Hello,

We build small assembly and test machines. They place light parts, press them home with a set force and gauge widths by touch. The stations now sit so close together that our present slides no longer fit between them. We need a card-thin electric linear actuator: a flat slide with its motor, guide and position sensing in one body. We expect to take 3,000 a year.

The stroke is 20 mm. We need 2.8 N of thrust continuously and 6 N for short peaks. It should reach 400 mm/s with parts up to 100 g, and push at 6 mm/s. It must also carry 1 kg lying flat, with a pitching moment of up to 0.3 N m. It should read position in steps of 0.05 mm or finer and repeat within ±0.1 mm. It always lies flat, so nothing need be held when power is off.

Through the whole stroke it must stay within 100 x 55 x 10 mm, leaving out the cable plug, and weigh no more than 210 g. The air is clean and dry. Operators touch it, so its surface must stay below 70 °C.

Our base plate has four M3 screws from below, on 24 x 80 mm. Two 3 m6 dowels stand 9.5 and 41.5 mm behind the front screws, 7.5 mm off the centre line. Tool plates use six M3 screws, in two rows 32 mm apart at 25 mm pitch. Their two 3 m6 dowels are on the centre line, 20 mm apart, the first 0.5 mm behind the front screws. Our separate controller gives 24 V DC ±10%, 2 A rated and 3 A peak. Its flat twelve-way plug must enter at the rear, below the tool plate.

We can pay about 160 euros apiece to make, without the controller. The maker is a precision press and machining shop. It winds no coils, and its grinders cannot form a profile radius under 1 mm.

Regards

**Design reasoning**

**What drives the slide in 10 mm of height**

The height limit and the set-force pushing decide the drive. A small motor with a screw is the obvious candidate. With a 1 mm lead, 400 mm/s means 24,000 rev/min, and with 2 mm still 12,000, from a motor that has to fit inside 10 mm. The nut's friction would also blur a push of 2.8 N. I take a direct linear motor, where current sets the force.

A moving coil would make the lightest table, but its wires would flex at every stroke and its heat would go into the tool plate. So the magnets move and the coil stays on the rail, where its heat has a short way into the customer's base plate. No wire goes to the table.

One coil is enough for a 20 mm stroke. Its two cross sides face a north and a south pole, each 25 mm long. The coil is 34 mm long with sides 7 mm wide, so its window is 20 mm long, equal to the stroke. At each end of the stroke one side has just reached the line where the poles meet, and the other hangs 2 mm past its magnet. A shorter window would let a side cross into the wrong pole. Three phases would give steadier force, but with more coils to buy. The price speaks for one coil, and I accept a force that falls towards the ends.

**The stack**

The pieces add up from the base:

- rail floor 2.4 mm
- film 0.1 and bond 0.05
- coil 2.5
- air gap 0.5
- magnet 1.8 and bond 0.05
- table web 2.0, with lands 0.2 above it

That makes 9.6 mm. Rail and table are also the motor's yokes, so both must be magnetic steel. Both saturate where the poles meet, so I treat the field at the coil, 0.41 T, as an estimate to be tested. Two sides x 200 turns x 19 mm x 0.41 T gives 3.1 N/A at mid-stroke. I expect 2.3 N/A at the ends.

There 2.8 N at the tool, with 0.4 N for the guide's drag, takes 1.4 A, or 1.4² x 6.8 ohms = 13.3 W in the hot coil. A peak of 6 N takes 2.8 A and 19 V, which the controller can give even at 21.6 V. The coil has no iron core. The board screws beside the magnets' path are non-magnetic stainless, to keep cogging low.

**Keeping two rows of balls loaded**

Two bought miniature guides would fit the width. They would take a large share of 160 euros and still need ground seats. Instead I put the raceways into the rail's walls and the table's ribs. Each side has a circuit of 37 balls of 1.588 mm, with a loaded row 25 mm long and a return passage 3.6 mm further in.

A gothic arch for this ball needs a profile radius near 0.8 mm, which the shop cannot grind. A right-angled vee has flat flanks, and between two vees a ball bears on all four at 45°.

The magnets pull the table down with roughly 50 N, by estimate. Even centred on the rows, that and the 10 N payload would keep the end balls seated only up to about 60 N x 25 mm / 6 = 0.25 N m, and the brief asks for 0.3. So the balls are preloaded by 0.002 mm into each flank. That alone makes about 3.6 GPa on rigid flanks, and 0.003 mm would make 4.4, above the 4.2 GPa I allow. The shop gauges the raceways and picks the balls by size class.

Each circuit is closed by two moulded acetal caps, a spring-steel band and a stamped retainer. The band runs in a slot behind the rail's vee and keeps the balls in the table when it is off the rail. One cap shape serves all four corners, because either face may lie up.

**Rail and table**

Milling the rail from solid would turn most of a bar into chips. I blank and bend it from 2.5 mm sheet in a progressive die, then mill, case-harden, grind and plate it. Stainless 420 would crack at the 1.5 mm inside bend, so the sheet is DC01. Another millimetre of floor would add 90 x 50 x 1 mm of steel, or 35 g, and use up the whole margin of mass.

The table has no bends, so it can be 420: magnetic, hardenable and in no need of plating. It is milled from flat bar. Its lands are 2.8 mm thick for the M3 threads, and its wings 0.6 mm, passing 0.3 mm above the rail's walls. Over the magnets the web leaves 0.5 mm of steel under the blind dowel seats.

**Stops, sensing and the plug**

A post under the table's front carries a 5 mm long pin in a 25.6 mm floor slot. That gives 20.6 mm between hard stops: the stroke and 0.3 mm at each end for homing. With the post removed, the front retainer screws meet the heads of two corner screws, so the table cannot slip out. These heads are 2.6 mm high, as the usual 2 mm would overlap the retainer screws by only 0.3 mm.

Position comes from a reflective encoder chip and a glass scale of 120 µm pitch. Four edges a period give 0.03 mm, so a finer and dearer scale is not needed. The scale rides beside the magnets, and the head stands on a board behind the coil, 1.8 mm below the scale. The scale is bonded to the web's full thickness; in a groove as deep as the post's seat it would be 2.4 mm from the head.

The board lies on the same film as the coil. A moulded holder covers the board's rear part and keeps a levered plug from lifting the socket. Its hood passes 0.5 mm under the table's rear. Each coil end has two socket contacts of 1.5 A. The only loose wires are the coil's two leads, which plug into the board and never move.

**Putting it together**

Film, former, coil, board and holder go onto the rail from above, then the coil's plug. The table lies on its back for caps, loaded balls, bands, remaining balls and retainers. Magnets and scale follow only then, because loose steel balls would jump to the magnets. The table slides in from the front through flared raceway mouths. The post goes in under it and is screwed from above, and the corner screws come last. For service the post and corner screws come out, the table slides off with its balls captive, and the board unplugs without soldering, once the bead of silicone between its thermistor and the coil is cut.

**Check against the brief**

- Size: met, 90 x 50 x 9.6 mm. Even at the hard stops the table stays 0.2 mm inside the rail's ends.
- Mass: met, within 190 g. The last 0.6 mm of height, which peak thrust needs, takes about 6.5 g of that.
- Stroke: met, 20 mm.
- Continuous thrust: not shown yet. The sum below gives just 2.8 N at the ends, with nothing in hand, and both the field and the drag are estimates to be measured. The guide drags with about 0.4 N, so at 1.2 A the tool would get about 3.3 N at mid-stroke but only 2.4 N at the very ends. The continuous current limit is therefore (2.8 + 0.4) N / 2.3 N/A = 1.4 A, and the coil is rated for it. That makes 1.4² x 6.8 ohms = 13.3 W in the hot coil, and the surface must be tested at that heat.
- Peak thrust: to be tested, as it rests on the same estimates. At the ends 2.6 A would leave about 5.6 N at the tool, so the peak limit, and the coil's peak rating with it, is (6 + 0.4) N / 2.3 N/A = 2.8 A. At 70 °C the coil has 5.7 x 1.2 = 6.8 ohms and takes 19 V, where 200 turns in a coil 0.3 mm thinner would take 21.5 V. The magnets are 1.8 mm thick to keep up the field across it. The coil must be tried hot at 21.6 V, and the 2.3 N/A measured, as the controller's 3 A leaves only 8% in hand. If either thrust falls short, thicker magnets and yokes must use the 0.4 mm of height still free, as the yokes already saturate.
- Speed: met by calculation. With 100 g on a moving mass of 70 g, 2.8 N gives 16 m/s², and 400 mm/s takes 4.9 mm. With 1 kg the stroke is too short to reach it and stop again.
- Pushing at 6 mm/s: to be tested. The encoder gives 200 counts a second there to hold the speed by.
- Payload and moment: to be tested. I estimate 4.0 GPa at the end balls with peak current as well, which is close to the limit. A preload 0.0005 mm over, which the size classes allow, makes that about 4.4 on rigid flanks, above my 4.2. A smaller preload or closer classes must be worked out before release.
- Reading steps: met, 0.03 mm.
- Repeatability: to be tested. ±0.1 mm is about three counts.
- Surface below 70 °C: to be tested. It relies on the base plate taking the heat; a thermistor at the coil lets the controller trip.
- Supply: met for continuous current, 1.4 A of 2 A; the peak depends on the measured N/A.
- Screw and dowel patterns: met. The base has 24 x 80 mm, with dowels 9.5 and 41.5 mm behind the front screws and 7.5 mm off centre; the table has rows 32 mm apart at 25 mm pitch, with dowels 0.5 and 20.5 mm behind.
- Plug: rear entry below the tool plate is met, as the socket's top is 5.9 mm above the base. Its fit is to be tested with the customer's plug.
- Price: not costed; quotes at 3,000 a year must be added up against the 160 euros before release. The pressed rail, single coil, integral raceways, coarse scale and common cap serve it.

Some weak spots remain. There are no seals, so it suits only clean, dry air. The table runs free without power. The stop is rigid and meant for homing at 6 mm/s, so a full-speed crash with 1 kg may flatten the pin a little and dent the raceways, and both the origin and the table's drag must then be checked. Whether the customer can accept that is an open question; if not, the stop needs a buffer, which isn't in the model.

design.py (build123d, millimetres) builds the pieces and their assembly, and ends with product, the parts list, where each made piece names the folder of its shop programs. Its other words: bodies: what moves as one, the first standing still; joins: how the copies of a body hold; joints: a tree, each at 0 in the pose drawn; stops: copies that meet at the end of a range; cables: drawn only; order: each copy with the way it comes from, and how far; show: about six seconds of the product at work; carries: the load of its use; yearly: how many are made in a year; spec: the ratings, loads, sizes and flows of such a product; drives: what moves each axis; tools: tool points with their payload.

FILE: design.py
"""Card motor with a 20 mm stroke: a moving-magnet linear motor, a ball guide and an optical encoder in a body 9.6 mm thick.

x runs across the rail, y from its open front to the socket, z up from the base. Sizes that end in _Z are heights above the base.
"""

from math import cos, degrees, pi, radians, sin, tan

from build123d import *


# Axis
STROKE = 20
OVERRUN = 0.3  # from each end of the stroke to the hard stop
ORIGIN_Y = 20.5  # the table's front edge at the origin
EXTENDED = 1.3
TABLE_Y = ORIGIN_Y - EXTENDED

# Threads, dowel seats and fits
M3, M2_5, M2, M1_6 = 3, 2.5, 2, 1.6
THREAD_CHAMFER = 0.15
DOWEL_D, DOWEL_SLOT = 3.02, 3.5  # 3.015 to 3.03 when finished, so that ISO 8734 dowels of 3 m6 go in and out by hand
CLOSE = 0.02  # the whole clearance of a key or seat that must not shift
PLAY = 0.05  # on each side of a machined part that is located
FIT = 0.1  # on each side of a moulding or magnet that is located
ROOM = 0.3  # between parts that must not touch
DRAFT = 1  # degrees, on the mouldings
SHUT_DRAFT = 3  # degrees, on a moulding's openings, along whose edges the mould's halves shut on each other

# Ball guide. Each raceway is a right-angled vee, ground after hardening, in place of a gothic arch
# A ball bears on the middle of all four flat flanks, at 45 degrees, so that the whole row shares the moments of payload and motor
BALL_D, BALLS = 1.588, 37  # 1/16 in, and the number in each circuit
BALL_X, BALL_Z = 22.5, 7.4  # the loaded row
RACE_PRELOAD = 0.002  # of a ball into each flank; set within 0.0005 by the balls' size class, and checked by the table's drag
FLANK = BALL_D / 2 - RACE_PRELOAD  # from a ball's centre
RAIL_RELIEF, TABLE_RELIEF = (0.8, 1.35), (0.5, 1.15)  # the slot in each vee's root: width, and depth from the balls' centres
FLARE, FLARE_L = 0.15, 1.2  # the mouth of the rail's raceways
GUIDE_Y = 32.5  # the middle of the circuits, from the table's front
ROW_L, TURN_R = 25, 1.8
PASSAGE_W = 1.8  # the return passage is as high as it is wide
TURN_X = BALL_X - TURN_R
RETURN_X = TURN_X - TURN_R
TURN_WALL_R = TURN_R + PASSAGE_W / 2
LEAD_IN = 30  # degrees, where the balls enter the table's raceway

# Rail
RAIL_L, RAIL_W, RAIL_H = 90, 50, 8.7
SHEET_T, BEND_R = 2.5, 1.5
BASE_STOCK = 0.1  # ground off the base after hardening
FLOOR_Z = SHEET_T - BASE_STOCK
WALL_X, LEDGE_Z = 22.8, 4.7  # the walls' machined inner face and its foot
WALL_CHAMFER, END_CHAMFER = 0.2, 0.25
END_BEVEL_L, END_BEVEL_H = 0.7, 1.5
MOUNT_X, MOUNT_Y, MOUNT_PITCH = 12, 6.5, 80
MOUNT_BORE_D, MOUNT_THREAD_L = 5.5, 2
RAIL_DOWEL_X, RAIL_DOWEL_Y, RAIL_DOWEL_PITCH, RAIL_DOWEL_DEPTH = 7.5, 16, 32, 2
SLOT_W = 3.2
STOPPER_X, STOPPER_Y = 18, 11

# Table
TABLE_L, TABLE_W, TABLE_Z = 69, 49, 9.6
TABLE_CORNER = 1
BAND_W, BAND_Z = 26, 9.4
WEB_W, WEB_Z = 28, 7.8
PAD_Z, PAD_FRONT, PAD_R = 7.2, 8, 2  # the web is thicker behind the post, and gives the dowel seats a floor of 0.5
LAND_Z = 6.8
RIB_IN_X, RIB_X, RIB_Z = 20.5, 22.1, BALL_Z - PASSAGE_W / 2
WING_Z = 9
GRID_X, GRID_Y, GRID_PITCH = 16, 9.5, 25
TABLE_DOWEL_Y, TABLE_DOWEL_PITCH, TABLE_DOWEL_DEPTH = 10, 20, 1.5
BOSS_X, BOSS_PITCH = 20.1, 35
BOSS_D = 3
POCKET_X, POCKET_L, POCKET_R = 16.7, 8.2, 0.8  # the turning caps' pockets, as deep as the passage
SINK_D, POST_HOLE_D = 4.2, 2.7

# Stop post. The stop is rigid and is met at 6 mm/s, for homing. A runaway's blow of 1 kN puts 2.4 kN on a screw that yields at 3.2 kN
POST_W, POST_L, POST_Z = 3.7, 7.5, 3.1
POST_SCREW_Y = 2.6
PIN_W, PIN_Y = 2.8, 1.2  # the oblong pin in the rail's slot, and its front end from the table's front
PIN_L, PIN_R, PIN_Z = 5, 1.5, 0.6  # its ends nearly match the slot's, which are hardened
PIN_CHAMFER = 0.2
POST_TAP_DEPTH, POST_DRILL_D, POST_DRILL_DEPTH = 3.2, 2.05, 4
KEY_L, KEY_H, KEY_Y = 2, 0.4, 6.2  # the cross key that keeps the post square and takes the blow's shear
KEY_SEAT_W, KEY_SEAT_DEPTH, KEY_CHAMFER = 6, 0.5, 0.1
SLOT_Y = ORIGIN_Y - STROKE / 2 + PIN_Y + PIN_L / 2
SLOT_L = STROKE + 2 * OVERRUN + PIN_L

# Turning caps, ball bands and retainers
CAP_X, CAP_CORNER_R, CAP_CHAMFER = 22.55, 0.5, 0.2
CAP_T = PASSAGE_W - PLAY  # so that the retainer always seats on steel
CAP_TIP = 2.6  # from the turn's centre to the end of the outer wall
CAP_PRESS = 0.09  # the cap's hole is a hexagon, so much smaller than its boss, which crushes the six flats
STRIP_T, STRIP_W, STRIP_H = 0.3, 0.5, CAP_T  # the ball band: thickness, and width along the row and in the turns
STRIP_WIDENS, STRIP_WRAP, STRIP_TAPER = 42, 145, 0.6  # degrees into a turn at which it widens and ends, and its taper
RETAINER_L, RETAINER_W, RETAINER_T, RETAINER_R, RETAINER_HOLE_D = 39.4, 4.6, 0.4, 1, 1.8

# Motor. The air gap is 0.5 with both bond lines; magnets and coil are bought to 0.05 in height, and 0.2 is left at the worst
BOND = 0.05  # epoxy under the coil and over the magnets
MAGNET_L, MAGNET_W, MAGNET_T, MAGNET_R = 25, 20, 1.8, 1.5
POLES_Y, RECESS_DEPTH = 35.5, 0.2  # where the two poles meet, from the table's front
MAGNET_Z = PAD_Z + RECESS_DEPTH - BOND - MAGNET_T
FILM_T = 0.1  # with its adhesive
FILM_Z = FLOOR_Z + FILM_T
COIL_L, COIL_W, COIL_T, COIL_SIDE, COIL_CORE_R = 34, 30, 2.5, 7, 2
COIL_OHMS = 5.7
COIL_Y, COIL_Z = ORIGIN_Y - STROKE / 2 + POLES_Y, FILM_Z + BOND
FORMER_H, FORMER_WALL, FORMER_BOND = 2.1, 1, 0.15  # the bond is the adhesive between former and coil
FORMER_PEG_D, FORMER_PEG_PITCH, FORMER_HOLE_D = 1.9, 10, 2.1
PEG_L, PEG_CHAMFER = 1.5, 0.3
FILM_HOLE_D = 3

# Encoder, board and sockets. The TVS array stands at the socket, and the other parts in a row along the board's front, which the table never uncovers
SCALE_L, SCALE_W, SCALE_T, SCALE_Y = 26, 3, 0.5, 55.5
SCALE_X = (WEB_W - SCALE_W) / 2  # against the side of the right land
HEAD_W, HEAD_L, HEAD_H, HEAD_Y = 5.1, 4, 1.6, 66.5
BOARD_W, BOARD_T, BOARD_Y, BOARD_L, BOARD_R = 36, 0.8, 63.5, 17.5, 1
TONGUE_W = 15  # the part of the board that carries the socket
BOARD_Z = FILM_Z + BOARD_T
BOARD_SCREW_X, BOARD_SCREW_Y, M2_CLEAR = 14.5, 76, 2.2
HEADER_X, HEADER_Y = -15, 63.9  # the mouth of the coil's socket, beside the magnets' path
HEADER_W, HEADER_L, HEADER_H, HEADER_FLOOR, HEADER_PITCH = 4.2, 4.5, 1.55, 0.25, 1.2  # Molex Pico-EZmate, 2 ways
PLUG_W, PLUG_L, PLUG_NOSE_W, PLUG_NOSE_L, PLUG_PRESS = 2.7, 4, 3.5, 1.2, 0.02
LEAD_D, LEAD_Y = 0.7, 48  # the coil's two insulated leads, AWG 28, and where they leave its side
SOCKET_W, SOCKET_L, SOCKET_H, SOCKET_WAYS, SOCKET_PITCH = 11.6, 7, 2.6, 12, 0.8
TAIL_L, TAIL_W, TAIL_T = 1.2, 0.3, 0.15
HOLDER_W, HOLDER_L, HOLDER_FILLET = 42, 8, 0.25
APRON_Y, APRON_T = 69, 1.2  # the holder's apron lies on the board, and reaches under the table at full stroke
HOLDER_T = BOARD_Z + APRON_T - FLOOR_Z
HOLDER_WALL, HOLDER_WALL_H, ACCESS_D = 0.9, 3, 5
HOOD_Z, SOCKET_PLAY = PAD_Z - ROOM, 0.2
TAIL_ROOM_L, TAIL_ROOM_H = 9.5, 0.4  # over the socket's solder joints
TVS_X, TVS_Y = 3 * SOCKET_PITCH, 79.4  # in line with the contacts of the two encoder pairs
TVS_WINDOW_W, TVS_WINDOW_L, TVS_WINDOW_R = 4, 2.8, 0.5  # in the apron, round the array's 2.5 x 1 x 0.55
HOLDER_SCREW_X, HOLDER_SCREW_Y = 18, 86.5
HOLDER_PEG_Y, HOLDER_PEG_D, HOLDER_HOLE_D = 83.3, 1.3, 1.6

# Screws: thread, length, head diameter and head height. Every tip in the rail's floor ends 0.5 or more above the base
STOPPER_SCREW = (M3, 2.5, 5.5, 2.6)  # JIS B 1188 with spring washer; rolled to order this short, within 0.1, and with a head 0.6 higher
BOARD_SCREW = (M2, 4, 3.5, 1.3)  # JIS B 1111
RETAINER_SCREW = (M1_6, 3, 3.2, 1.3)  # ISO 7045
POST_SCREW_L, POST_HEAD_D, POST_HEAD_RIM = 4, 3.8, 0.15  # JCIS 10-70, M2.5
POST_HEAD_H = POST_HEAD_RIM + (POST_HEAD_D - M2_5) / 2
WASHER_D, WASHER_BORE, WASHER_T = 5.9, 3.1, 0.7

SIDES = (-1, 1)
ON_TOP = (Align.CENTER, Align.CENTER, Align.MIN)
BELOW = (Align.CENTER, Align.CENTER, Align.MAX)
MOUNTS = [(s * MOUNT_X, MOUNT_Y + k * MOUNT_PITCH) for k in (0, 1) for s in SIDES]
STOPPERS = [(s * STOPPER_X, STOPPER_Y) for s in SIDES]
BOARD_SCREWS = [(s * BOARD_SCREW_X, BOARD_SCREW_Y) for s in SIDES]
HOLDER_SCREWS = [(s * HOLDER_SCREW_X, HOLDER_SCREW_Y) for s in SIDES]
HOLDER_PEGS = [(s * HOLDER_SCREW_X, HOLDER_PEG_Y) for s in SIDES]
FORMER_PEGS = [(0, COIL_Y + s * FORMER_PEG_PITCH / 2) for s in SIDES]
GRID = [(s * GRID_X, GRID_Y + k * GRID_PITCH) for s in SIDES for k in range(3)]
BOSSES = [(s * BOSS_X, GUIDE_Y + e * BOSS_PITCH / 2) for s in SIDES for e in SIDES]


def raceways():
    """The section of the right row's two raceways, the rail's and the table's. The slots free the wheel's edge; the ball band runs in the rail's."""
    with BuildSketch() as grooves:
        with Locations((BALL_X, BALL_Z)):
            Rectangle(2 * FLANK, 2 * FLANK, rotation=45)
            for (width, depth), side in ((RAIL_RELIEF, Align.MIN), (TABLE_RELIEF, Align.MAX)):
                Rectangle(depth, width, align=(side, Align.CENTER))
    return grooves.sketch


def make_rail():
    """A pressed channel: base, lower yoke of the motor and outer raceways."""
    half = RAIL_W / 2
    with BuildPart() as rail:
        with BuildSketch(Plane.XZ) as section:
            with Locations((0, RAIL_H)):
                Rectangle(RAIL_W, RAIL_H + BASE_STOCK, align=(Align.CENTER, Align.MAX))
            fillet(section.vertices().group_by(Axis.Y)[0], BEND_R + SHEET_T)
            with Locations((0, FLOOR_Z + RAIL_H)):
                RectangleRounded(RAIL_W - 2 * SHEET_T, 2 * RAIL_H, BEND_R, mode=Mode.SUBTRACT)
        extrude(amount=-RAIL_L)
        chamfer([e for e in rail.edges().filter_by(Plane.XZ) if e.center().Z < RAIL_H - PLAY], END_CHAMFER)
        # The ground base
        split(bisect_by=Plane.XY)
        # The walls' machined inner faces, their top chamfers and the raceways
        with BuildSketch(Plane.XZ):
            Polygon((0, LEDGE_Z), (WALL_X, LEDGE_Z), (WALL_X, RAIL_H - WALL_CHAMFER), (WALL_X + WALL_CHAMFER, RAIL_H), (0, RAIL_H), align=None)
            Polygon((half, RAIL_H - WALL_CHAMFER), (half, RAIL_H), (half - WALL_CHAMFER, RAIL_H), align=None)
            add(raceways())
            mirror(about=Plane.YZ)
        extrude(amount=-RAIL_L, mode=Mode.SUBTRACT)
        # The raceways' mouths flare, and lead the balls in
        for s in SIDES:
            for y, flank in ((0, FLANK + FLARE), (2 * FLARE_L, FLANK - FLARE)):
                with BuildSketch(Plane.XZ.offset(-y)):
                    with Locations((s * BALL_X, BALL_Z)):
                        Rectangle(2 * flank, 2 * flank, rotation=45)
            loft(mode=Mode.SUBTRACT)
        # The walls' ends are bevelled
        with BuildSketch(Plane.YZ):
            Polygon((0, RAIL_H - END_BEVEL_H), (END_BEVEL_L, RAIL_H), (0, RAIL_H), align=None)
            Polygon((RAIL_L, RAIL_H - END_BEVEL_H), (RAIL_L, RAIL_H), (RAIL_L - END_BEVEL_L, RAIL_H), align=None)
        extrude(amount=half, both=True, mode=Mode.SUBTRACT)
        floor = Plane.XY.offset(FLOOR_Z)
        with BuildSketch(floor):
            with Locations((0, SLOT_Y)):
                SlotOverall(SLOT_L, SLOT_W, rotation=90)
            for places, d in ((MOUNTS + STOPPERS, M3), (BOARD_SCREWS + HOLDER_SCREWS, M2),
                              (FORMER_PEGS, FORMER_HOLE_D), (HOLDER_PEGS, HOLDER_HOLE_D)):
                with Locations(places):
                    Circle(d / 2)
        extrude(amount=-FLOOR_Z, mode=Mode.SUBTRACT)
        with BuildSketch(floor):
            with Locations(MOUNTS):
                Circle(MOUNT_BORE_D / 2)
        extrude(amount=MOUNT_THREAD_L - FLOOR_Z, mode=Mode.SUBTRACT)
        # Blind dowel seats in the base
        with BuildSketch():
            with Locations((RAIL_DOWEL_X, RAIL_DOWEL_Y)):
                Circle(DOWEL_D / 2)
            with Locations((RAIL_DOWEL_X, RAIL_DOWEL_Y + RAIL_DOWEL_PITCH)):
                SlotOverall(DOWEL_SLOT, DOWEL_D, rotation=90)
        extrude(amount=RAIL_DOWEL_DEPTH, mode=Mode.SUBTRACT)
        # Broken edges round the slot, the counterbores, their threads and the dowel seats
        mouths = lambda z: [w for face in rail.faces().filter_by(Plane.XY).filter_by_position(Axis.Z, z - CLOSE, z + CLOSE) for w in face.inner_wires()]
        rims = [w for w in mouths(FLOOR_Z) if w.length > pi * MOUNT_BORE_D - PLAY] + mouths(MOUNT_THREAD_L)
        rims += [w for w in mouths(0) if abs(w.bounding_box().center().X - RAIL_DOWEL_X) < PLAY]
        chamfer([e for w in rims for e in w.edges()], THREAD_CHAMFER)
    return rail.part


def island_nose(r):
    """Where an arc of radius r about a turn's centre ends, and where its lead-in leaves the rib: (x, distance beyond the row's end) each."""
    a = radians(LEAD_IN)
    x, beyond = TURN_X + r * cos(a), r * sin(a)
    return (x, beyond), (BALL_X, beyond - (BALL_X - x) / tan(a))


def circuit_room():
    """What is milled out under the right land: two cap pockets and the return passage, round the island and the bosses."""
    r = TURN_R - PASSAGE_W / 2
    (arc_x, arc_y), (out_x, out_y) = island_nose(r)
    end = ROW_L / 2
    with BuildSketch() as room:
        with Locations([(POCKET_X, GUIDE_Y + e * (end + POCKET_L / 2)) for e in SIDES]):
            RectangleRounded(TABLE_W / 2 - POCKET_X, POCKET_L, POCKET_R, align=(Align.MIN, Align.CENTER))
        with Locations((RETURN_X - PASSAGE_W / 2, GUIDE_Y)):
            Rectangle(BALL_X - RETURN_X + PASSAGE_W / 2, ROW_L + POCKET_L, align=(Align.MIN, Align.CENTER))
        with BuildLine(Pos(0, GUIDE_Y)):
            Line((TURN_X - r, -end), (TURN_X - r, end))
            RadiusArc((TURN_X - r, end), (arc_x, end + arc_y), r)
            Polyline((arc_x, end + arc_y), (out_x, end + out_y), (out_x, -end - out_y), (arc_x, -end - arc_y))
            RadiusArc((arc_x, -end - arc_y), (TURN_X - r, -end), r)
        make_face(mode=Mode.SUBTRACT)
    return room.sketch


def make_table():
    """Table, upper yoke of the motor and inner raceways in one. Its origin lies under its front edge, on the rail's base."""
    with BuildPart() as table:
        with BuildSketch(Plane.XZ):
            Polygon((0, PAD_Z), (WEB_W / 2, PAD_Z), (WEB_W / 2, LAND_Z), (RIB_IN_X, LAND_Z), (RIB_IN_X, RIB_Z), (RIB_X, RIB_Z),
                    (RIB_X, WING_Z), (TABLE_W / 2, WING_Z), (TABLE_W / 2, TABLE_Z), (BAND_W / 2, TABLE_Z), (BAND_W / 2, BAND_Z),
                    (0, BAND_Z), align=None)
            mirror(about=Plane.YZ)
        extrude(amount=-TABLE_L)
        chamfer([e for e in table.edges().filter_by(Axis.Z) if abs(e.center().X) > TABLE_W / 2 - PLAY], TABLE_CORNER)
        right = Plane.XY.offset(RIB_Z) * circuit_room()
        for room in (right, right.mirror(Plane.YZ)):
            extrude(room, amount=PASSAGE_W, dir=(0, 0, 1), mode=Mode.SUBTRACT)
        with Locations([(x, y, RIB_Z) for x, y in BOSSES]):
            Cylinder(BOSS_D / 2, PASSAGE_W, align=ON_TOP)
        with BuildSketch(Plane.XZ):
            add(raceways())
            mirror(about=Plane.YZ)
        extrude(amount=-TABLE_L, mode=Mode.SUBTRACT)
        # The web is thinner at the front, for the post
        with BuildSketch(Plane.XY.offset(PAD_Z)):
            RectangleRounded(WEB_W, 2 * PAD_FRONT, PAD_R)
        extrude(amount=WEB_Z - PAD_Z, mode=Mode.SUBTRACT)
        # The magnets lie against the front of a recess that is open to the rear
        with BuildSketch(Plane.XY.offset(PAD_Z)):
            with Locations((0, POLES_Y - MAGNET_L - FIT)):
                RectangleRounded(MAGNET_W + 2 * FIT, TABLE_L, MAGNET_R + FIT, align=(Align.CENTER, Align.MIN))
        extrude(amount=RECESS_DEPTH, mode=Mode.SUBTRACT)
        with BuildSketch(Plane.XY.offset(WEB_Z)):
            with Locations((0, KEY_Y)):
                SlotOverall(KEY_SEAT_W, KEY_L + CLOSE)
        extrude(amount=KEY_SEAT_DEPTH, mode=Mode.SUBTRACT)
        for places, d in ((GRID, M3), (BOSSES, M1_6)):
            with Locations([(x, y, TABLE_Z) for x, y in places]):
                CounterSinkHole(d / 2, d / 2 + THREAD_CHAMFER, counter_sink_angle=90)
        with Locations((0, POST_SCREW_Y, BAND_Z)):
            CounterSinkHole(POST_HOLE_D / 2, SINK_D / 2, counter_sink_angle=90)
        # Blind dowel seats
        with BuildSketch(Plane.XY.offset(BAND_Z)):
            with Locations((0, TABLE_DOWEL_Y)):
                Circle(DOWEL_D / 2)
            with Locations((0, TABLE_DOWEL_Y + TABLE_DOWEL_PITCH)):
                SlotOverall(DOWEL_SLOT, DOWEL_D, rotation=90)
        extrude(amount=-TABLE_DOWEL_DEPTH, mode=Mode.SUBTRACT)
        chamfer(table.edges(Select.LAST).group_by(Axis.Z)[-1], THREAD_CHAMFER)
    return table.part


def make_stop_post():
    """A block under the table's front edge, whose pin runs in the rail's slot. Its origin is the screw's axis on its top face.

    It is non-magnetic: a steel pin would be drawn to the slot's ends with 0.2 N.
    """
    with BuildPart() as post:
        with BuildSketch(Plane.XY.offset(PIN_Z - WEB_Z)):
            with Locations((0, PIN_Y + PIN_L / 2 - POST_SCREW_Y)):
                SlotOverall(PIN_L, 2 * PIN_R, rotation=90)
        extrude(amount=POST_Z - PIN_Z)
        chamfer(post.edges().group_by(Axis.Z)[0], PIN_CHAMFER)
        Box(PIN_W, 2 * POST_L, WEB_Z, align=BELOW, mode=Mode.INTERSECT)
        with Locations((0, POST_L / 2 - POST_SCREW_Y)):
            Box(POST_W, POST_L, WEB_Z - POST_Z, align=BELOW)
        with Locations((0, KEY_Y - POST_SCREW_Y)):
            Box(POST_W, KEY_L, KEY_H, align=ON_TOP)
        chamfer(post.edges().group_by(Axis.Z)[-1].filter_by(Axis.X), KEY_CHAMFER)
        Cylinder(M2_5 / 2, POST_TAP_DEPTH, align=BELOW, mode=Mode.SUBTRACT)
        Cylinder(POST_DRILL_D / 2, POST_DRILL_DEPTH, align=BELOW, mode=Mode.SUBTRACT)
    return post.part


def make_turning_cap():
    """Seats one end of a ball band, and leads the balls from it into the return passage. It is pressed on its boss, and the pocket's wall keeps it square.

    Its origin is the turn's centre; either face may lie up.
    """
    inner, outer = POCKET_X + CLOSE - TURN_X, CAP_X - TURN_X
    with BuildPart() as cap:
        with BuildSketch() as plan:
            Polygon((inner, -FIT), (inner, FIT - POCKET_L), (outer, FIT - POCKET_L), (outer, -CAP_TIP), (0, -CAP_TIP), (0, -FIT), align=None)
            fillet(plan.vertices().group_by(Axis.X)[0], POCKET_R)
            fillet(plan.vertices().group_by(Axis.X)[-1].sort_by(Axis.Y)[0], CAP_CORNER_R)
        extrude(amount=CAP_T / 2, both=True)
        Cylinder(TURN_WALL_R, CAP_T, mode=Mode.SUBTRACT)
        with BuildSketch(Plane.XZ):
            Rectangle(TURN_WALL_R + STRIP_T, CAP_T, align=(Align.MIN, Align.CENTER))
        revolve(axis=-Axis.Z, revolution_arc=STRIP_WRAP + degrees(FIT / TURN_WALL_R), mode=Mode.SUBTRACT)
        with BuildSketch():
            with Locations((BOSS_X - TURN_X, (ROW_L - BOSS_PITCH) / 2)):
                RegularPolygon((BOSS_D - CAP_PRESS) / 2, 6, major_radius=False)
        extrude(amount=CAP_T / 2, both=True, mode=Mode.SUBTRACT)
        chamfer(cap.edges(Select.LAST).filter_by(Plane.XY), CAP_CHAMFER)
    return cap.part


def make_ball_band():
    """A steel strip that keeps the loaded row in the table when that is off the rail, and takes the balls into both turns on a tangent.

    Its origin is the middle of the circuit. Its wide ends stand in the caps, between the pockets' floor and the retainer.
    """
    turn = Axis((0, ROW_L / 2, 0), (0, 0, 1))
    section = lambda angle: Location((0, ROW_L / 2, 0), (0, 0, angle)) * Location((TURN_WALL_R + STRIP_T / 2, 0, 0), (90, 0, 0))
    with BuildPart() as band:
        with BuildSketch(section(STRIP_WIDENS)):
            Rectangle(STRIP_T, STRIP_H)
        revolve(axis=turn, revolution_arc=STRIP_WRAP - STRIP_WIDENS)
        chamfer(band.faces().sort_by(Axis.X)[-1].edges().filter_by(Plane.XY), STRIP_TAPER)
        with BuildSketch(section(0)):
            Rectangle(STRIP_T, STRIP_W)
        revolve(axis=turn, revolution_arc=STRIP_WIDENS)
        with BuildSketch(section(0)):
            Rectangle(STRIP_T, STRIP_W)
        extrude(amount=ROW_L / 2)
        mirror(about=Plane.XZ)
    return band.part


def make_ball_retainer():
    """Closes a circuit from below and keeps its caps and band in their pockets; its screws clamp it to the bosses."""
    with BuildPart() as retainer:
        with BuildSketch():
            RectangleRounded(RETAINER_W, RETAINER_L, RETAINER_R)
            with GridLocations(0, BOSS_PITCH, 1, 2):
                Circle(RETAINER_HOLE_D / 2, mode=Mode.SUBTRACT)
        extrude(amount=RETAINER_T)
    return retainer.part


def make_ball():
    with BuildPart() as ball:
        Sphere(BALL_D / 2)
    return ball.part


def ball_places():
    """The balls of the right circuit, evenly spaced: loaded row, rear turn, return passage, front turn."""
    lap = ROW_L + pi * TURN_R
    for k in range(BALLS):
        half, s = divmod((k + 0.5) * 2 * lap / BALLS, lap)
        a = max(s - ROW_L, 0) / TURN_R
        x, y = TURN_R * cos(a), min(s, ROW_L) - ROW_L / 2 + TURN_R * sin(a)
        way = -1 if half else 1
        yield TURN_X + way * x, GUIDE_Y + way * y


def make_magnet():
    """Magnetised through its thickness; the two copies show opposite poles to the coil."""
    with BuildPart() as magnet:
        with BuildSketch():
            RectangleRounded(MAGNET_W, MAGNET_L, MAGNET_R)
        extrude(amount=MAGNET_T)
    return magnet.part


def make_scale():
    with BuildPart() as glass:
        Box(SCALE_W, SCALE_L, SCALE_T, align=BELOW)
    return glass.part


def make_coil():
    """200 turns of self-bonding wire, which come with their leads and plug. The sides that lie across the rail make the thrust."""
    with BuildPart() as coil:
        with BuildSketch():
            RectangleRounded(COIL_W, COIL_L, COIL_CORE_R + COIL_SIDE)
            RectangleRounded(COIL_W - 2 * COIL_SIDE, COIL_L - 2 * COIL_SIDE, COIL_CORE_R, mode=Mode.SUBTRACT)
        extrude(amount=COIL_T)
    return coil.part


def make_coil_former():
    """A shallow cup in the coil's window. Its pegs locate the coil, whose thrust goes through the bonded film into the rail."""
    w, l = COIL_W - 2 * (COIL_SIDE + FORMER_BOND), COIL_L - 2 * (COIL_SIDE + FORMER_BOND)
    with BuildPart() as former:
        with BuildSketch():
            RectangleRounded(w, l, COIL_CORE_R - FORMER_BOND)
        extrude(amount=FORMER_H, taper=DRAFT)
        chamfer(former.edges().group_by(Axis.Z)[-1], PEG_CHAMFER)
        with BuildSketch(Plane.XY.offset(FORMER_H)):
            RectangleRounded(w - 2 * FORMER_WALL, l - 2 * FORMER_WALL, COIL_CORE_R - FORMER_WALL)
        extrude(amount=FORMER_WALL - FORMER_H, taper=DRAFT, mode=Mode.SUBTRACT)
        fillet(former.faces().filter_by(Plane.XY).sort_by(Axis.Z)[1].edges(), FORMER_WALL / 2)
        with Locations([(x, y - COIL_Y) for x, y in FORMER_PEGS]):
            Cylinder(FORMER_PEG_D / 2, PEG_L, align=BELOW)
        chamfer(former.edges().group_by(Axis.Z)[0], PEG_CHAMFER)
    return former.part


def tongued_outline(front):
    """The corners of the board, and of the film under it, in the rail's coordinates."""
    half, neck, shoulder = BOARD_W / 2, TONGUE_W / 2, BOARD_Y + BOARD_L
    right = [(half, front), (half, shoulder), (neck, shoulder), (neck, RAIL_L)]
    return right + [(-x, y) for x, y in reversed(right)]


def make_insulating_film():
    """Lies between the rail and both coil and board."""
    with BuildPart() as film:
        with BuildSketch() as plan:
            Polygon(*tongued_outline(COIL_Y - COIL_L / 2), align=None)
            fillet(plan.vertices(), BOARD_R)
            with Locations(FORMER_PEGS + BOARD_SCREWS):
                Circle(FILM_HOLE_D / 2, mode=Mode.SUBTRACT)
        extrude(amount=FILM_T)
    return film.part


def make_board():
    """Joins coil, thermistor, encoder head, line drivers and TVS array to the socket, and takes the plug's push and pull to its two screws."""
    with BuildPart() as board:
        with BuildSketch() as plan:
            Polygon(*tongued_outline(BOARD_Y), align=None)
            fillet(plan.vertices(), BOARD_R)
            with Locations(BOARD_SCREWS):
                Circle(M2_CLEAR / 2, mode=Mode.SUBTRACT)
        extrude(amount=BOARD_T)
    return board.part


def make_encoder_head():
    """A reflective encoder chip: lamp and detector under two lenses, side by side across the scale."""
    lens_d, lens_h, lens_pitch = 1.8, 0.5, 2.3
    with BuildPart() as head:
        Box(HEAD_W, HEAD_L, HEAD_H - lens_h, align=ON_TOP)
        with GridLocations(lens_pitch, 0, 2, 1):
            Cylinder(lens_d / 2, HEAD_H, align=ON_TOP)
        fillet(head.edges().group_by(Axis.Z)[-1], 0.9 * lens_h)
    return head.part


def make_socket():
    """A flat shielded receptacle, keyed by its two cut corners. Its origin lies under its mouth, on the board."""
    shell, key, depth, blade_w, blade_t = 0.25, 0.6, 5, SOCKET_WAYS * SOCKET_PITCH, 0.6
    with BuildPart() as socket:
        with BuildSketch(Plane.XZ) as face:
            Rectangle(SOCKET_W, SOCKET_H, align=(Align.CENTER, Align.MIN))
            chamfer(face.vertices().group_by(Axis.Y)[0], key)
        extrude(amount=SOCKET_L)
        with BuildSketch(Plane.XZ) as mouth:
            with Locations((0, SOCKET_H / 2)):
                Rectangle(SOCKET_W - 2 * shell, SOCKET_H - 2 * shell)
                chamfer(mouth.vertices().group_by(Axis.Y)[0], key - shell / 2)
                Rectangle(blade_w, blade_t, mode=Mode.SUBTRACT)
        extrude(amount=depth, mode=Mode.SUBTRACT)
        with Locations((0, -SOCKET_L - TAIL_L / 2)):
            with GridLocations(SOCKET_PITCH, 0, SOCKET_WAYS, 1):
                Box(TAIL_W, TAIL_L, TAIL_T, align=ON_TOP)
    return socket.part


def plug_outline(over):
    """The coil's plug from above, so much wider than its size. Its wide nose lets it into the socket one way only."""
    with BuildSketch() as outline:
        Rectangle(PLUG_W + over, PLUG_L, align=(Align.CENTER, Align.MIN))
        with Locations((0, PLUG_L)):
            Rectangle(PLUG_NOSE_W + over, PLUG_NOSE_L, align=(Align.CENTER, Align.MAX))
    return outline.sketch


def make_coil_socket():
    """Takes the coil's plug from above. Its origin lies under its mouth, on the board."""
    with BuildPart() as header:
        Box(HEADER_W, HEADER_L, HEADER_H, align=(Align.CENTER, Align.MIN, Align.MIN))
        extrude(Plane.XY.offset(HEADER_FLOOR) * plug_outline(0), amount=HEADER_H, mode=Mode.SUBTRACT)
    return header.part


def make_coil_plug():
    with BuildPart() as plug:
        extrude(plug_outline(PLUG_PRESS), amount=HEADER_H - HEADER_FLOOR)
        chamfer(plug.edges().group_by(Axis.Z)[0], THREAD_CHAMFER)
        with Locations(Plane.XZ):
            with Locations([(s * HEADER_PITCH / 2, (HEADER_H - HEADER_FLOOR) / 2) for s in SIDES]):
                Cylinder(LEAD_D / 2 + PLAY, PLUG_NOSE_L, align=BELOW, mode=Mode.SUBTRACT)
    return plug.part


def holder_outside():
    """The socket holder's foot, apron, rear wall and hood, before they are hollowed."""
    with BuildPart() as outside:
        for w, l, h in ((HOLDER_W, HOLDER_L, HOLDER_T), (BOARD_W, RAIL_L - APRON_Y, HOLDER_T), (HOLDER_W, HOLDER_WALL, HOLDER_WALL_H),
                        (SOCKET_W + 2 * (ROOM + HOLDER_WALL), HOLDER_L, HOOD_Z - FLOOR_Z)):
            with BuildSketch():
                Rectangle(w, l, align=(Align.CENTER, Align.MAX))
            extrude(amount=h, taper=DRAFT)
        fillet([e for e in outside.edges() if e.is_interior], HOLDER_FILLET)
    return outside.part


def holder_rooms():
    """The socket holder's rooms for the board, for its tongue with the solder tails, and for the socket. They are open below, and run on past its edges."""
    board, reach = BOARD_Z - FLOOR_Z, HOLDER_W
    with BuildPart() as rooms:
        for w, l, y, h in ((2 * reach, reach, BOARD_Y + BOARD_L - RAIL_L - reach / 2, board),
                           (TONGUE_W, 2 * reach, reach - TAIL_ROOM_L, board + TAIL_ROOM_H),
                           (SOCKET_W, 2 * reach, reach - SOCKET_L, board + SOCKET_H + SOCKET_PLAY)):
            gap = SOCKET_PLAY + h * tan(radians(SHUT_DRAFT))
            with BuildSketch():
                with Locations((0, y)):
                    Rectangle(w + 2 * gap, l + 2 * gap)
            extrude(amount=h, taper=SHUT_DRAFT)
        fillet([e for e in rooms.edges() if not e.is_interior and e.bounding_box().max.Z > PLAY], HOLDER_FILLET)
    return rooms.part


def make_socket_holder():
    """Closes the rail's rear end, covers the board, and keeps a levering plug from lifting the socket. Its origin lies under its rear face, on the rail's floor."""
    local = lambda places: [(x, y - RAIL_L) for x, y in places]
    with BuildPart() as holder:
        add(holder_outside())
        add(holder_rooms(), mode=Mode.SUBTRACT)
        # The TVS array stands in a window, sunk below the apron's top
        with BuildSketch():
            with Locations((TVS_X, TVS_Y - RAIL_L)):
                RectangleRounded(TVS_WINDOW_W, TVS_WINDOW_L, TVS_WINDOW_R)
        extrude(amount=HOLDER_T, taper=DRAFT, mode=Mode.SUBTRACT)
        # The rail's rear mounting holes stay open from above
        with Locations(local(MOUNTS[2:])):
            Cylinder(ACCESS_D / 2, HOLDER_T + HOLDER_FILLET, align=ON_TOP, mode=Mode.SUBTRACT)
        with Locations(local(BOARD_SCREWS + HOLDER_SCREWS)):
            Cylinder(M2_CLEAR / 2, HOLDER_T, align=ON_TOP, mode=Mode.SUBTRACT)
        with Locations(local(HOLDER_PEGS)):
            Cylinder(HOLDER_PEG_D / 2, PEG_L, align=BELOW)
        chamfer(holder.edges().group_by(Axis.Z)[0], PEG_CHAMFER)
    return holder.part


def cross_recess(top, span, depth):
    """The centre and the four wings of a cross recess."""
    with BuildPart() as recess:
        with Locations((0, 0, top)):
            Cone(span / 16, span / 4, depth, align=BELOW)
        for plane in (Plane.XZ, Plane.YZ):
            with BuildSketch(plane):
                Polygon((-span / 2, top), (-span / 8, top - depth), (span / 8, top - depth), (span / 2, top), align=None)
            extrude(amount=span / 10, both=True)
    return recess.part


def pan_head_screw(d, length, head_d, head_h):
    with BuildPart() as screw:
        Cylinder(head_d / 2, head_h, align=ON_TOP)
        with Locations((0, 0, head_h)):
            Sphere(head_d, align=BELOW, mode=Mode.INTERSECT)
        fillet(screw.edges().filter_by(GeomType.CIRCLE).filter_by(Plane.XY).sort_by(SortBy.RADIUS)[-2:].sort_by(Axis.Z)[-1], 0.45 * head_h)
        Cylinder(d / 2, length, align=BELOW)
        chamfer(screw.edges().group_by(Axis.Z)[0], 0.12 * d)
        add(cross_recess(head_h, 0.62 * head_d, 0.65 * head_h), mode=Mode.SUBTRACT)
    return screw.part


def make_stopper_screw():
    """Its head stands in the way of the front retainer screw, so that a table without its post can't leave the rail."""
    return pan_head_screw(*STOPPER_SCREW)


def make_board_screw():
    """Two hold the socket holder's foot, and two its apron and the board. They are non-magnetic, so that the motor doesn't cog."""
    return pan_head_screw(*BOARD_SCREW)


def make_retainer_screw():
    return pan_head_screw(*RETAINER_SCREW)


def make_post_screw():
    with BuildPart() as screw:
        Cylinder(POST_HEAD_D / 2, POST_HEAD_RIM, align=BELOW)
        with Locations((0, 0, -POST_HEAD_RIM)):
            Cone(M2_5 / 2, POST_HEAD_D / 2, POST_HEAD_H - POST_HEAD_RIM, align=BELOW)
        Cylinder(M2_5 / 2, POST_SCREW_L, align=BELOW)
        chamfer(screw.edges().group_by(Axis.Z)[0], 0.12 * M2_5)
        add(cross_recess(0, 0.6 * POST_HEAD_D, POST_HEAD_H), mode=Mode.SUBTRACT)
    return screw.part


def make_spring_washer():
    """Pressed flat."""
    split = 0.3
    with BuildPart() as washer:
        with BuildSketch():
            Circle(WASHER_D / 2)
            Circle(WASHER_BORE / 2, mode=Mode.SUBTRACT)
            Rectangle(split, WASHER_D, align=(Align.CENTER, Align.MIN), mode=Mode.SUBTRACT)
        extrude(amount=WASHER_T)
    return washer.part

if __name__ == "__main__":
    slide = Location((0, TABLE_Y, 0))
    cap, ball, magnet, retainer = make_turning_cap(), make_ball(), make_magnet(), make_ball_retainer()
    stopper, washer, board_screw = make_stopper_screw(), make_spring_washer(), make_board_screw()
    band, retainer_screw = make_ball_band(), make_retainer_screw()
    cap_places = [Location((s * TURN_X, GUIDE_Y + e * ROW_L / 2, BALL_Z), (180 * (e > 0), 180 * (s < 0), 0)) for s in SIDES for e in SIDES]
    assembly = Compound(children=[
        Location() * make_rail(),  # Rail-1
        *[Location((x, y, FLOOR_Z)) * washer for x, y in STOPPERS],  # Spring washer
        *[Location((x, y, FLOOR_Z + WASHER_T), (0, 0, 20)) * stopper for x, y in STOPPERS],  # Stopper screw
        Location((0, 0, FLOOR_Z)) * make_insulating_film(),  # Insulating film-1
        Location((0, COIL_Y, FILM_Z)) * make_coil_former(),  # Coil former-1
        Location((0, COIL_Y, COIL_Z)) * make_coil(),  # Coil-1
        Location((0, 0, FILM_Z)) * make_board(),  # Board-1
        Location((SCALE_X, HEAD_Y, BOARD_Z)) * make_encoder_head(),  # Encoder head-1
        Location((0, RAIL_L, BOARD_Z)) * make_socket(),  # Socket-1
        Location((HEADER_X, HEADER_Y, BOARD_Z)) * make_coil_socket(),  # Coil socket-1
        Location((HEADER_X, HEADER_Y, BOARD_Z + HEADER_FLOOR)) * make_coil_plug(),  # Coil plug-1
        Location((0, RAIL_L, FLOOR_Z)) * make_socket_holder(),  # Socket holder-1
        *[Location((x, y, FLOOR_Z + HOLDER_T)) * board_screw for x, y in BOARD_SCREWS + HOLDER_SCREWS],  # Board screw
        slide * make_table(),  # Table-1
        *[slide * Location((0, POLES_Y + e * MAGNET_L / 2, MAGNET_Z)) * magnet for e in SIDES],  # Magnet
        slide * Location((SCALE_X, SCALE_Y, PAD_Z)) * make_scale(),  # Scale-1
        *[slide * place * cap for place in cap_places],  # Turning cap
        *[slide * Location((s * TURN_X, GUIDE_Y, BALL_Z), (0, 0, 180 * (s < 0))) * band for s in SIDES],  # Ball band
        *[slide * Location((s * x, y, BALL_Z)) * ball for s in SIDES for x, y in ball_places()],  # Ball
        *[slide * Location((s * BOSS_X, GUIDE_Y, RIB_Z - RETAINER_T)) * retainer for s in SIDES],  # Ball retainer
        *[slide * Location((x, y, RIB_Z - RETAINER_T), (180, 0, 0)) * retainer_screw for x, y in BOSSES],  # Retainer screw
        slide * Location((0, POST_SCREW_Y, WEB_Z)) * make_stop_post(),  # Stop post-1
        slide * Location((0, POST_SCREW_Y, BAND_Z - (SINK_D - POST_HEAD_D) / 2 + POST_HEAD_RIM), (0, 0, 35)) * make_post_screw(),  # Post screw-1
    ])


def copies(name, count):
    return [f"{name}-{k + 1}" for k in range(count)]


def male(d, pitch, start, end):
    return [{"male": True, "d": d, "pitch": pitch, "from": [0, 0, -start], "to": [0, 0, -end]}]


UP, DOWN = [0, 0, 1], [0, 0, -1]
RETRACTED, FULL_OUT = -EXTENDED - OVERRUN, STROKE + OVERRUN - EXTENDED
SEMS = "pan head screw with captive spring washer, JIS B 1188 M3x2.5, but head 2.6 high, cross recess"
ALL_BALLS = copies("Ball", 2 * BALLS)


def ball_steps(loaded):
    """The loaded rows go in from the sides; the turns and return passages are filled from below. Every other ball goes first."""
    balls = [(s, x) for s in SIDES for x, _ in ball_places()]
    steps = {}
    for k, (name, (side, x)) in enumerate(zip(ALL_BALLS, balls)):
        if loaded == (x > BALL_X - PLAY):
            steps.setdefault(((side, 0, 0) if loaded else (0, 0, -1), k % BALLS % 2), []).append(name)
    return [{"put": names, "from": list(way), "travel": 6} for (way, _), names in sorted(steps.items())]


def coil_lead(side):
    """From the coil's left side, where the two lie one over the other, to its contact in the plug."""
    start = [-(COIL_W + LEAD_D) / 2, LEAD_Y, COIL_Z + COIL_T / 2 + side * (LEAD_D + FIT) / 2]
    end = [HEADER_X + side * HEADER_PITCH / 2, HEADER_Y + PLUG_NOSE_L, BOARD_Z + (HEADER_FLOOR + HEADER_H) / 2]
    middle = [start[0] - (side < 0) * LEAD_D, COIL_Y + COIL_L / 2 - COIL_SIDE, end[2] - (side < 0) * LEAD_D / 2]
    return [["rail", place, [0, 1, 0]] for place in (start, middle, end)]


product = {
    "name": "Card motor -20",
    "yearly": 3000,
    "pieces": {
        # Case-hardened and plated in place of stainless 420, which cracks at so tight a bend
        "Rail": {"folder": "rail", "material": "steel DC01", "finish": "chrome"},
        "Table": {"folder": "table", "material": "stainless steel 420", "finish": "stainless steel"},
        "Stop post": {"folder": "stop_post", "material": "stainless steel 303", "finish": "stainless steel"},
        "Turning cap": {"folder": "turning_cap", "material": "acetal (POM)", "finish": "black plastic"},
        "Ball band": {"folder": "ball_band", "material": "stainless spring steel 301", "finish": "stainless steel"},
        "Ball retainer": {"folder": "ball_retainer", "material": "stainless steel 304", "finish": "stainless steel"},
        "Coil former": {"folder": "coil_former", "material": "PBT-GF30 V0", "finish": "black plastic"},
        "Socket holder": {"folder": "socket_holder", "material": "PBT-GF30 V0", "finish": "light grey plastic"},
        "Insulating film": {"folder": "insulating_film", "material": "PET", "finish": "black plastic"},
        "Board": {"folder": "board", "material": "FR4", "finish": "green plastic"},
        # Each slide gets the size class that suits its gauged raceways; the nominal size is named
        "Ball": {"bought": "BALL 1.588"},
        "Coil": {"bought": "linear motor coil, air core, self-bonded, class 180, 34 x 30 x 2.5, 200 turns of 0.265 mm, 5.7 ohm, 1.4 A rated, 2.8 A peak, with leads",
                 "material": "copper", "finish": "copper", "grams": 9.4},
        "Coil plug": {"bought": "wire-to-board plug Molex Pico-EZmate 78172, 2 ways, 1.2 mm pitch, 50 V, 3 A", "finish": "black plastic", "grams": 0.02},
        "Coil socket": {"bought": "wire-to-board header Molex Pico-EZmate 78171, 2 ways, SMD, 50 V, 3 A", "finish": "black plastic", "grams": 0.03},
        "Magnet": {"bought": "block magnet NdFeB N48H, 25 x 20 x 1.8, ground, nickel-plated", "finish": "nickel", "grams": 6.7},
        "Scale": {"bought": "reflective encoder scale, chrome on glass, 120 um pitch, 26 x 3 x 0.5", "material": "glass", "finish": "chrome", "grams": 0.1},
        "Encoder head": {"bought": "reflective optical encoder AEDR-8300, 2 channels, 212 lines an inch, 5 V", "finish": "dark grey plastic", "grams": 0.05},
        "Socket": {"bought": "shielded I/O socket, 12 ways, 0.8 mm pitch, right-angle SMD, 30 V, 1.5 A a contact", "finish": "nickel", "grams": 0.7},
        # All screws go in with thread locker, which is not listed as a join
        "Stopper screw": {"bought": SEMS, "material": "steel", "finish": "nickel", "threads": male(M3, 0.5, 0, STOPPER_SCREW[1])},
        "Spring washer": {"bought": SEMS, "material": "spring steel", "finish": "nickel"},
        "Post screw": {"bought": "countersunk screw with small head, JCIS 10-70 M2.5x4, class 10.9, cross recess", "material": "steel", "finish": "nickel",
                       "threads": male(M2_5, 0.45, POST_HEAD_H, POST_SCREW_L)},
        "Board screw": {"bought": "pan head screw JIS B 1111 M2x4, cross recess, stainless A4", "material": "stainless steel 316", "finish": "stainless steel",
                        "threads": male(M2, 0.4, 0, BOARD_SCREW[1])},
        "Retainer screw": {"bought": "ISO7045 M1.6x3", "material": "stainless steel 316", "finish": "stainless steel"},
    },
    "bodies": {
        "rail": ["Rail-1"],
        "table": ["Table-1", "Scale-1", "Stop post-1", "Post screw-1", *copies("Magnet", 2), *copies("Turning cap", 4),
                  *copies("Ball band", 2), *copies("Ball retainer", 2), *copies("Retainer screw", 4), *ALL_BALLS],
    },
    "joins": [
        ["Insulating film-1", "Rail-1", "glue"],
        ["Coil former-1", "Insulating film-1", "glue"],
        ["Coil-1", "Insulating film-1", "glue"],
        ["Coil-1", "Coil former-1", "glue"],
        ["Encoder head-1", "Board-1", "solder"],
        ["Socket-1", "Board-1", "solder"],
        ["Coil socket-1", "Board-1", "solder"],
        ["Coil plug-1", "Coil socket-1", "press"],
        *[[cap, "Table-1", "press"] for cap in copies("Turning cap", 4)],
        ["Magnet-1", "Table-1", "glue"],
        ["Magnet-2", "Table-1", "glue"],
        ["Scale-1", "Table-1", "glue"],
    ],
    "joints": [{"name": "stroke", "type": "slide", "on": "rail", "moves": "table", "at": [0, TABLE_Y + GUIDE_Y, BALL_Z], "axis": [0, -1, 0],
                "range": [RETRACTED, FULL_OUT]}],
    "stops": [{"joint": "stroke", "at": end, "between": ["Stop post-1", "Rail-1"]} for end in (RETRACTED, FULL_OUT)],
    # 2 sides x 200 turns x 19 mm x 0.41 T give 3.1 N/A at mid-stroke, and 2.3 N/A at its ends: there, with the guide's drag, 2.8 N take 1.4 A, and 6 N take 2.8 A at 19 V.
    "drives": [{"joint": "stroke", "by": ["Coil-1", "Magnet-1"], "rated": 2.8, "peak": 6, "speed": 400, "brake": False}],
    "tools": [{"on": "Table-1", "at": [0, TABLE_Y + GUIDE_Y, TABLE_Z], "payload_kg": 1}],
    "carries": [{"on": ["Table-1"], "newtons": 10}],
    # The controller (24 V DC, 2 A rated, 3 A peak) is a box of its own; its cable ends at the socket.
    # Motor rail: the controller's bridge, 24 V PWM, 1.4 A rated, 2.8 A peak: contacts 1-2 and 3-4, board tracks, the coil's socket, its keyed plug and two leads.
    # Logic rail: the controller's 5 V, 0.1 A: contacts 7, and 5 and 12 (ground), board tracks to the encoder head, the line drivers and the thermistor.
    # Encoder: channels A and B go through the line drivers and past a TVS array at the socket to contacts 10-11 and 8-9 as RS-422 pairs. No wire reaches the table.
    # Heat: a thermistor at the board's edge, which a bead of conducting silicone joins to the coil, goes to contact 6. The controller holds the current to 1.4 A rms, and trips at 70 C.
    # There is no brake, fuse, fan or stop button; the machine's stop relay cuts the controller's 24 V.
    "cables": [{"d": LEAD_D, "finish": finish, "through": coil_lead(side)} for side, finish in zip(SIDES, ("red plastic", "black plastic"))],
    "order": [
        {"put": ["Rail-1"]},
        {"put": ["Insulating film-1"], "from": UP, "travel": 10},
        {"put": ["Coil former-1"], "from": UP, "travel": 10},
        {"put": ["Coil-1"], "from": UP, "travel": 10},
        {"group": "board", "steps": [{"put": ["Board-1"]}, {"put": ["Encoder head-1", "Socket-1", "Coil socket-1"], "from": UP, "travel": 6}]},
        {"put": ["@board"], "from": UP, "travel": 10},
        {"put": ["Socket holder-1"], "from": UP, "travel": 10},
        {"put": copies("Board screw", 4), "from": UP, "travel": 10},
        {"put": ["Coil plug-1"], "from": UP, "travel": 3},
        # The table lies on its back. The balls are set in grease, and are shut in before the magnets and the scale come near
        {"group": "table", "steps": [
            {"put": ["Table-1"]},
            {"put": copies("Turning cap", 4), "from": DOWN, "travel": 6},
            *ball_steps(loaded=True),
            {"put": copies("Ball band", 2), "from": DOWN, "travel": 6},
            *ball_steps(loaded=False),
            {"put": copies("Ball retainer", 2), "from": DOWN, "travel": 6},
            {"put": copies("Retainer screw", 4), "from": DOWN, "travel": 6},
            {"put": ["Magnet-1"], "from": DOWN, "travel": 6},
            {"put": ["Magnet-2"], "from": DOWN, "travel": 6},
            {"put": ["Scale-1"], "from": DOWN, "travel": 6},
        ]},
        {"put": ["@table"], "from": [0, -1, 0], "travel": RAIL_L + 5},
        {"put": ["Stop post-1"], "path": [[0, 0, -KEY_SEAT_DEPTH], [0, -12, 0], [0, 0, 12]]},
        {"put": ["Post screw-1"], "from": UP, "travel": 8},
        {"put": ["Stopper screw-1", "Spring washer-1"], "from": UP, "travel": 10},
        {"put": ["Stopper screw-2", "Spring washer-2"], "from": UP, "travel": 10},
    ],
    "show": [
        {"move": {"stroke": RETRACTED}, "seconds": 0.3, "steady": True},
        {"move": {"stroke": -EXTENDED}, "seconds": 0.2},
        {"move": {"stroke": 14 - EXTENDED}, "seconds": 0.7},
        {"move": {"stroke": STROKE - EXTENDED}, "seconds": 1, "steady": True},
        {"move": {"stroke": -EXTENDED}, "seconds": 1},
        {"move": {"stroke": STROKE - EXTENDED}, "seconds": 0.6},
        {"move": {"stroke": -EXTENDED}, "seconds": 0.6},
        {"move": {"stroke": STROKE - EXTENDED}, "seconds": 0.6},
        {"move": {"stroke": 0}, "seconds": 1},
    ],
    "spec": {
        # The watts are the controller's rating; the coil itself takes 7 to 13 W at the rated thrust
        "size": [RAIL_L, RAIL_W, TABLE_Z], "grams": 190, "volts": 24, "watts": 48, "mates": [["Table-1", "M3"], ["Rail-1", "M3"]],
        "work": [{"drive": "stroke", "by": "motor", "out": "stroke", "travel": STROKE, "newtons": 2.8, "rated": 6}],
        "loads": [{"on": "Table-1", "newtons": 10, "way": DOWN, "at": [0, TABLE_Y + GUIDE_Y - 30, TABLE_Z]}],
    },
}
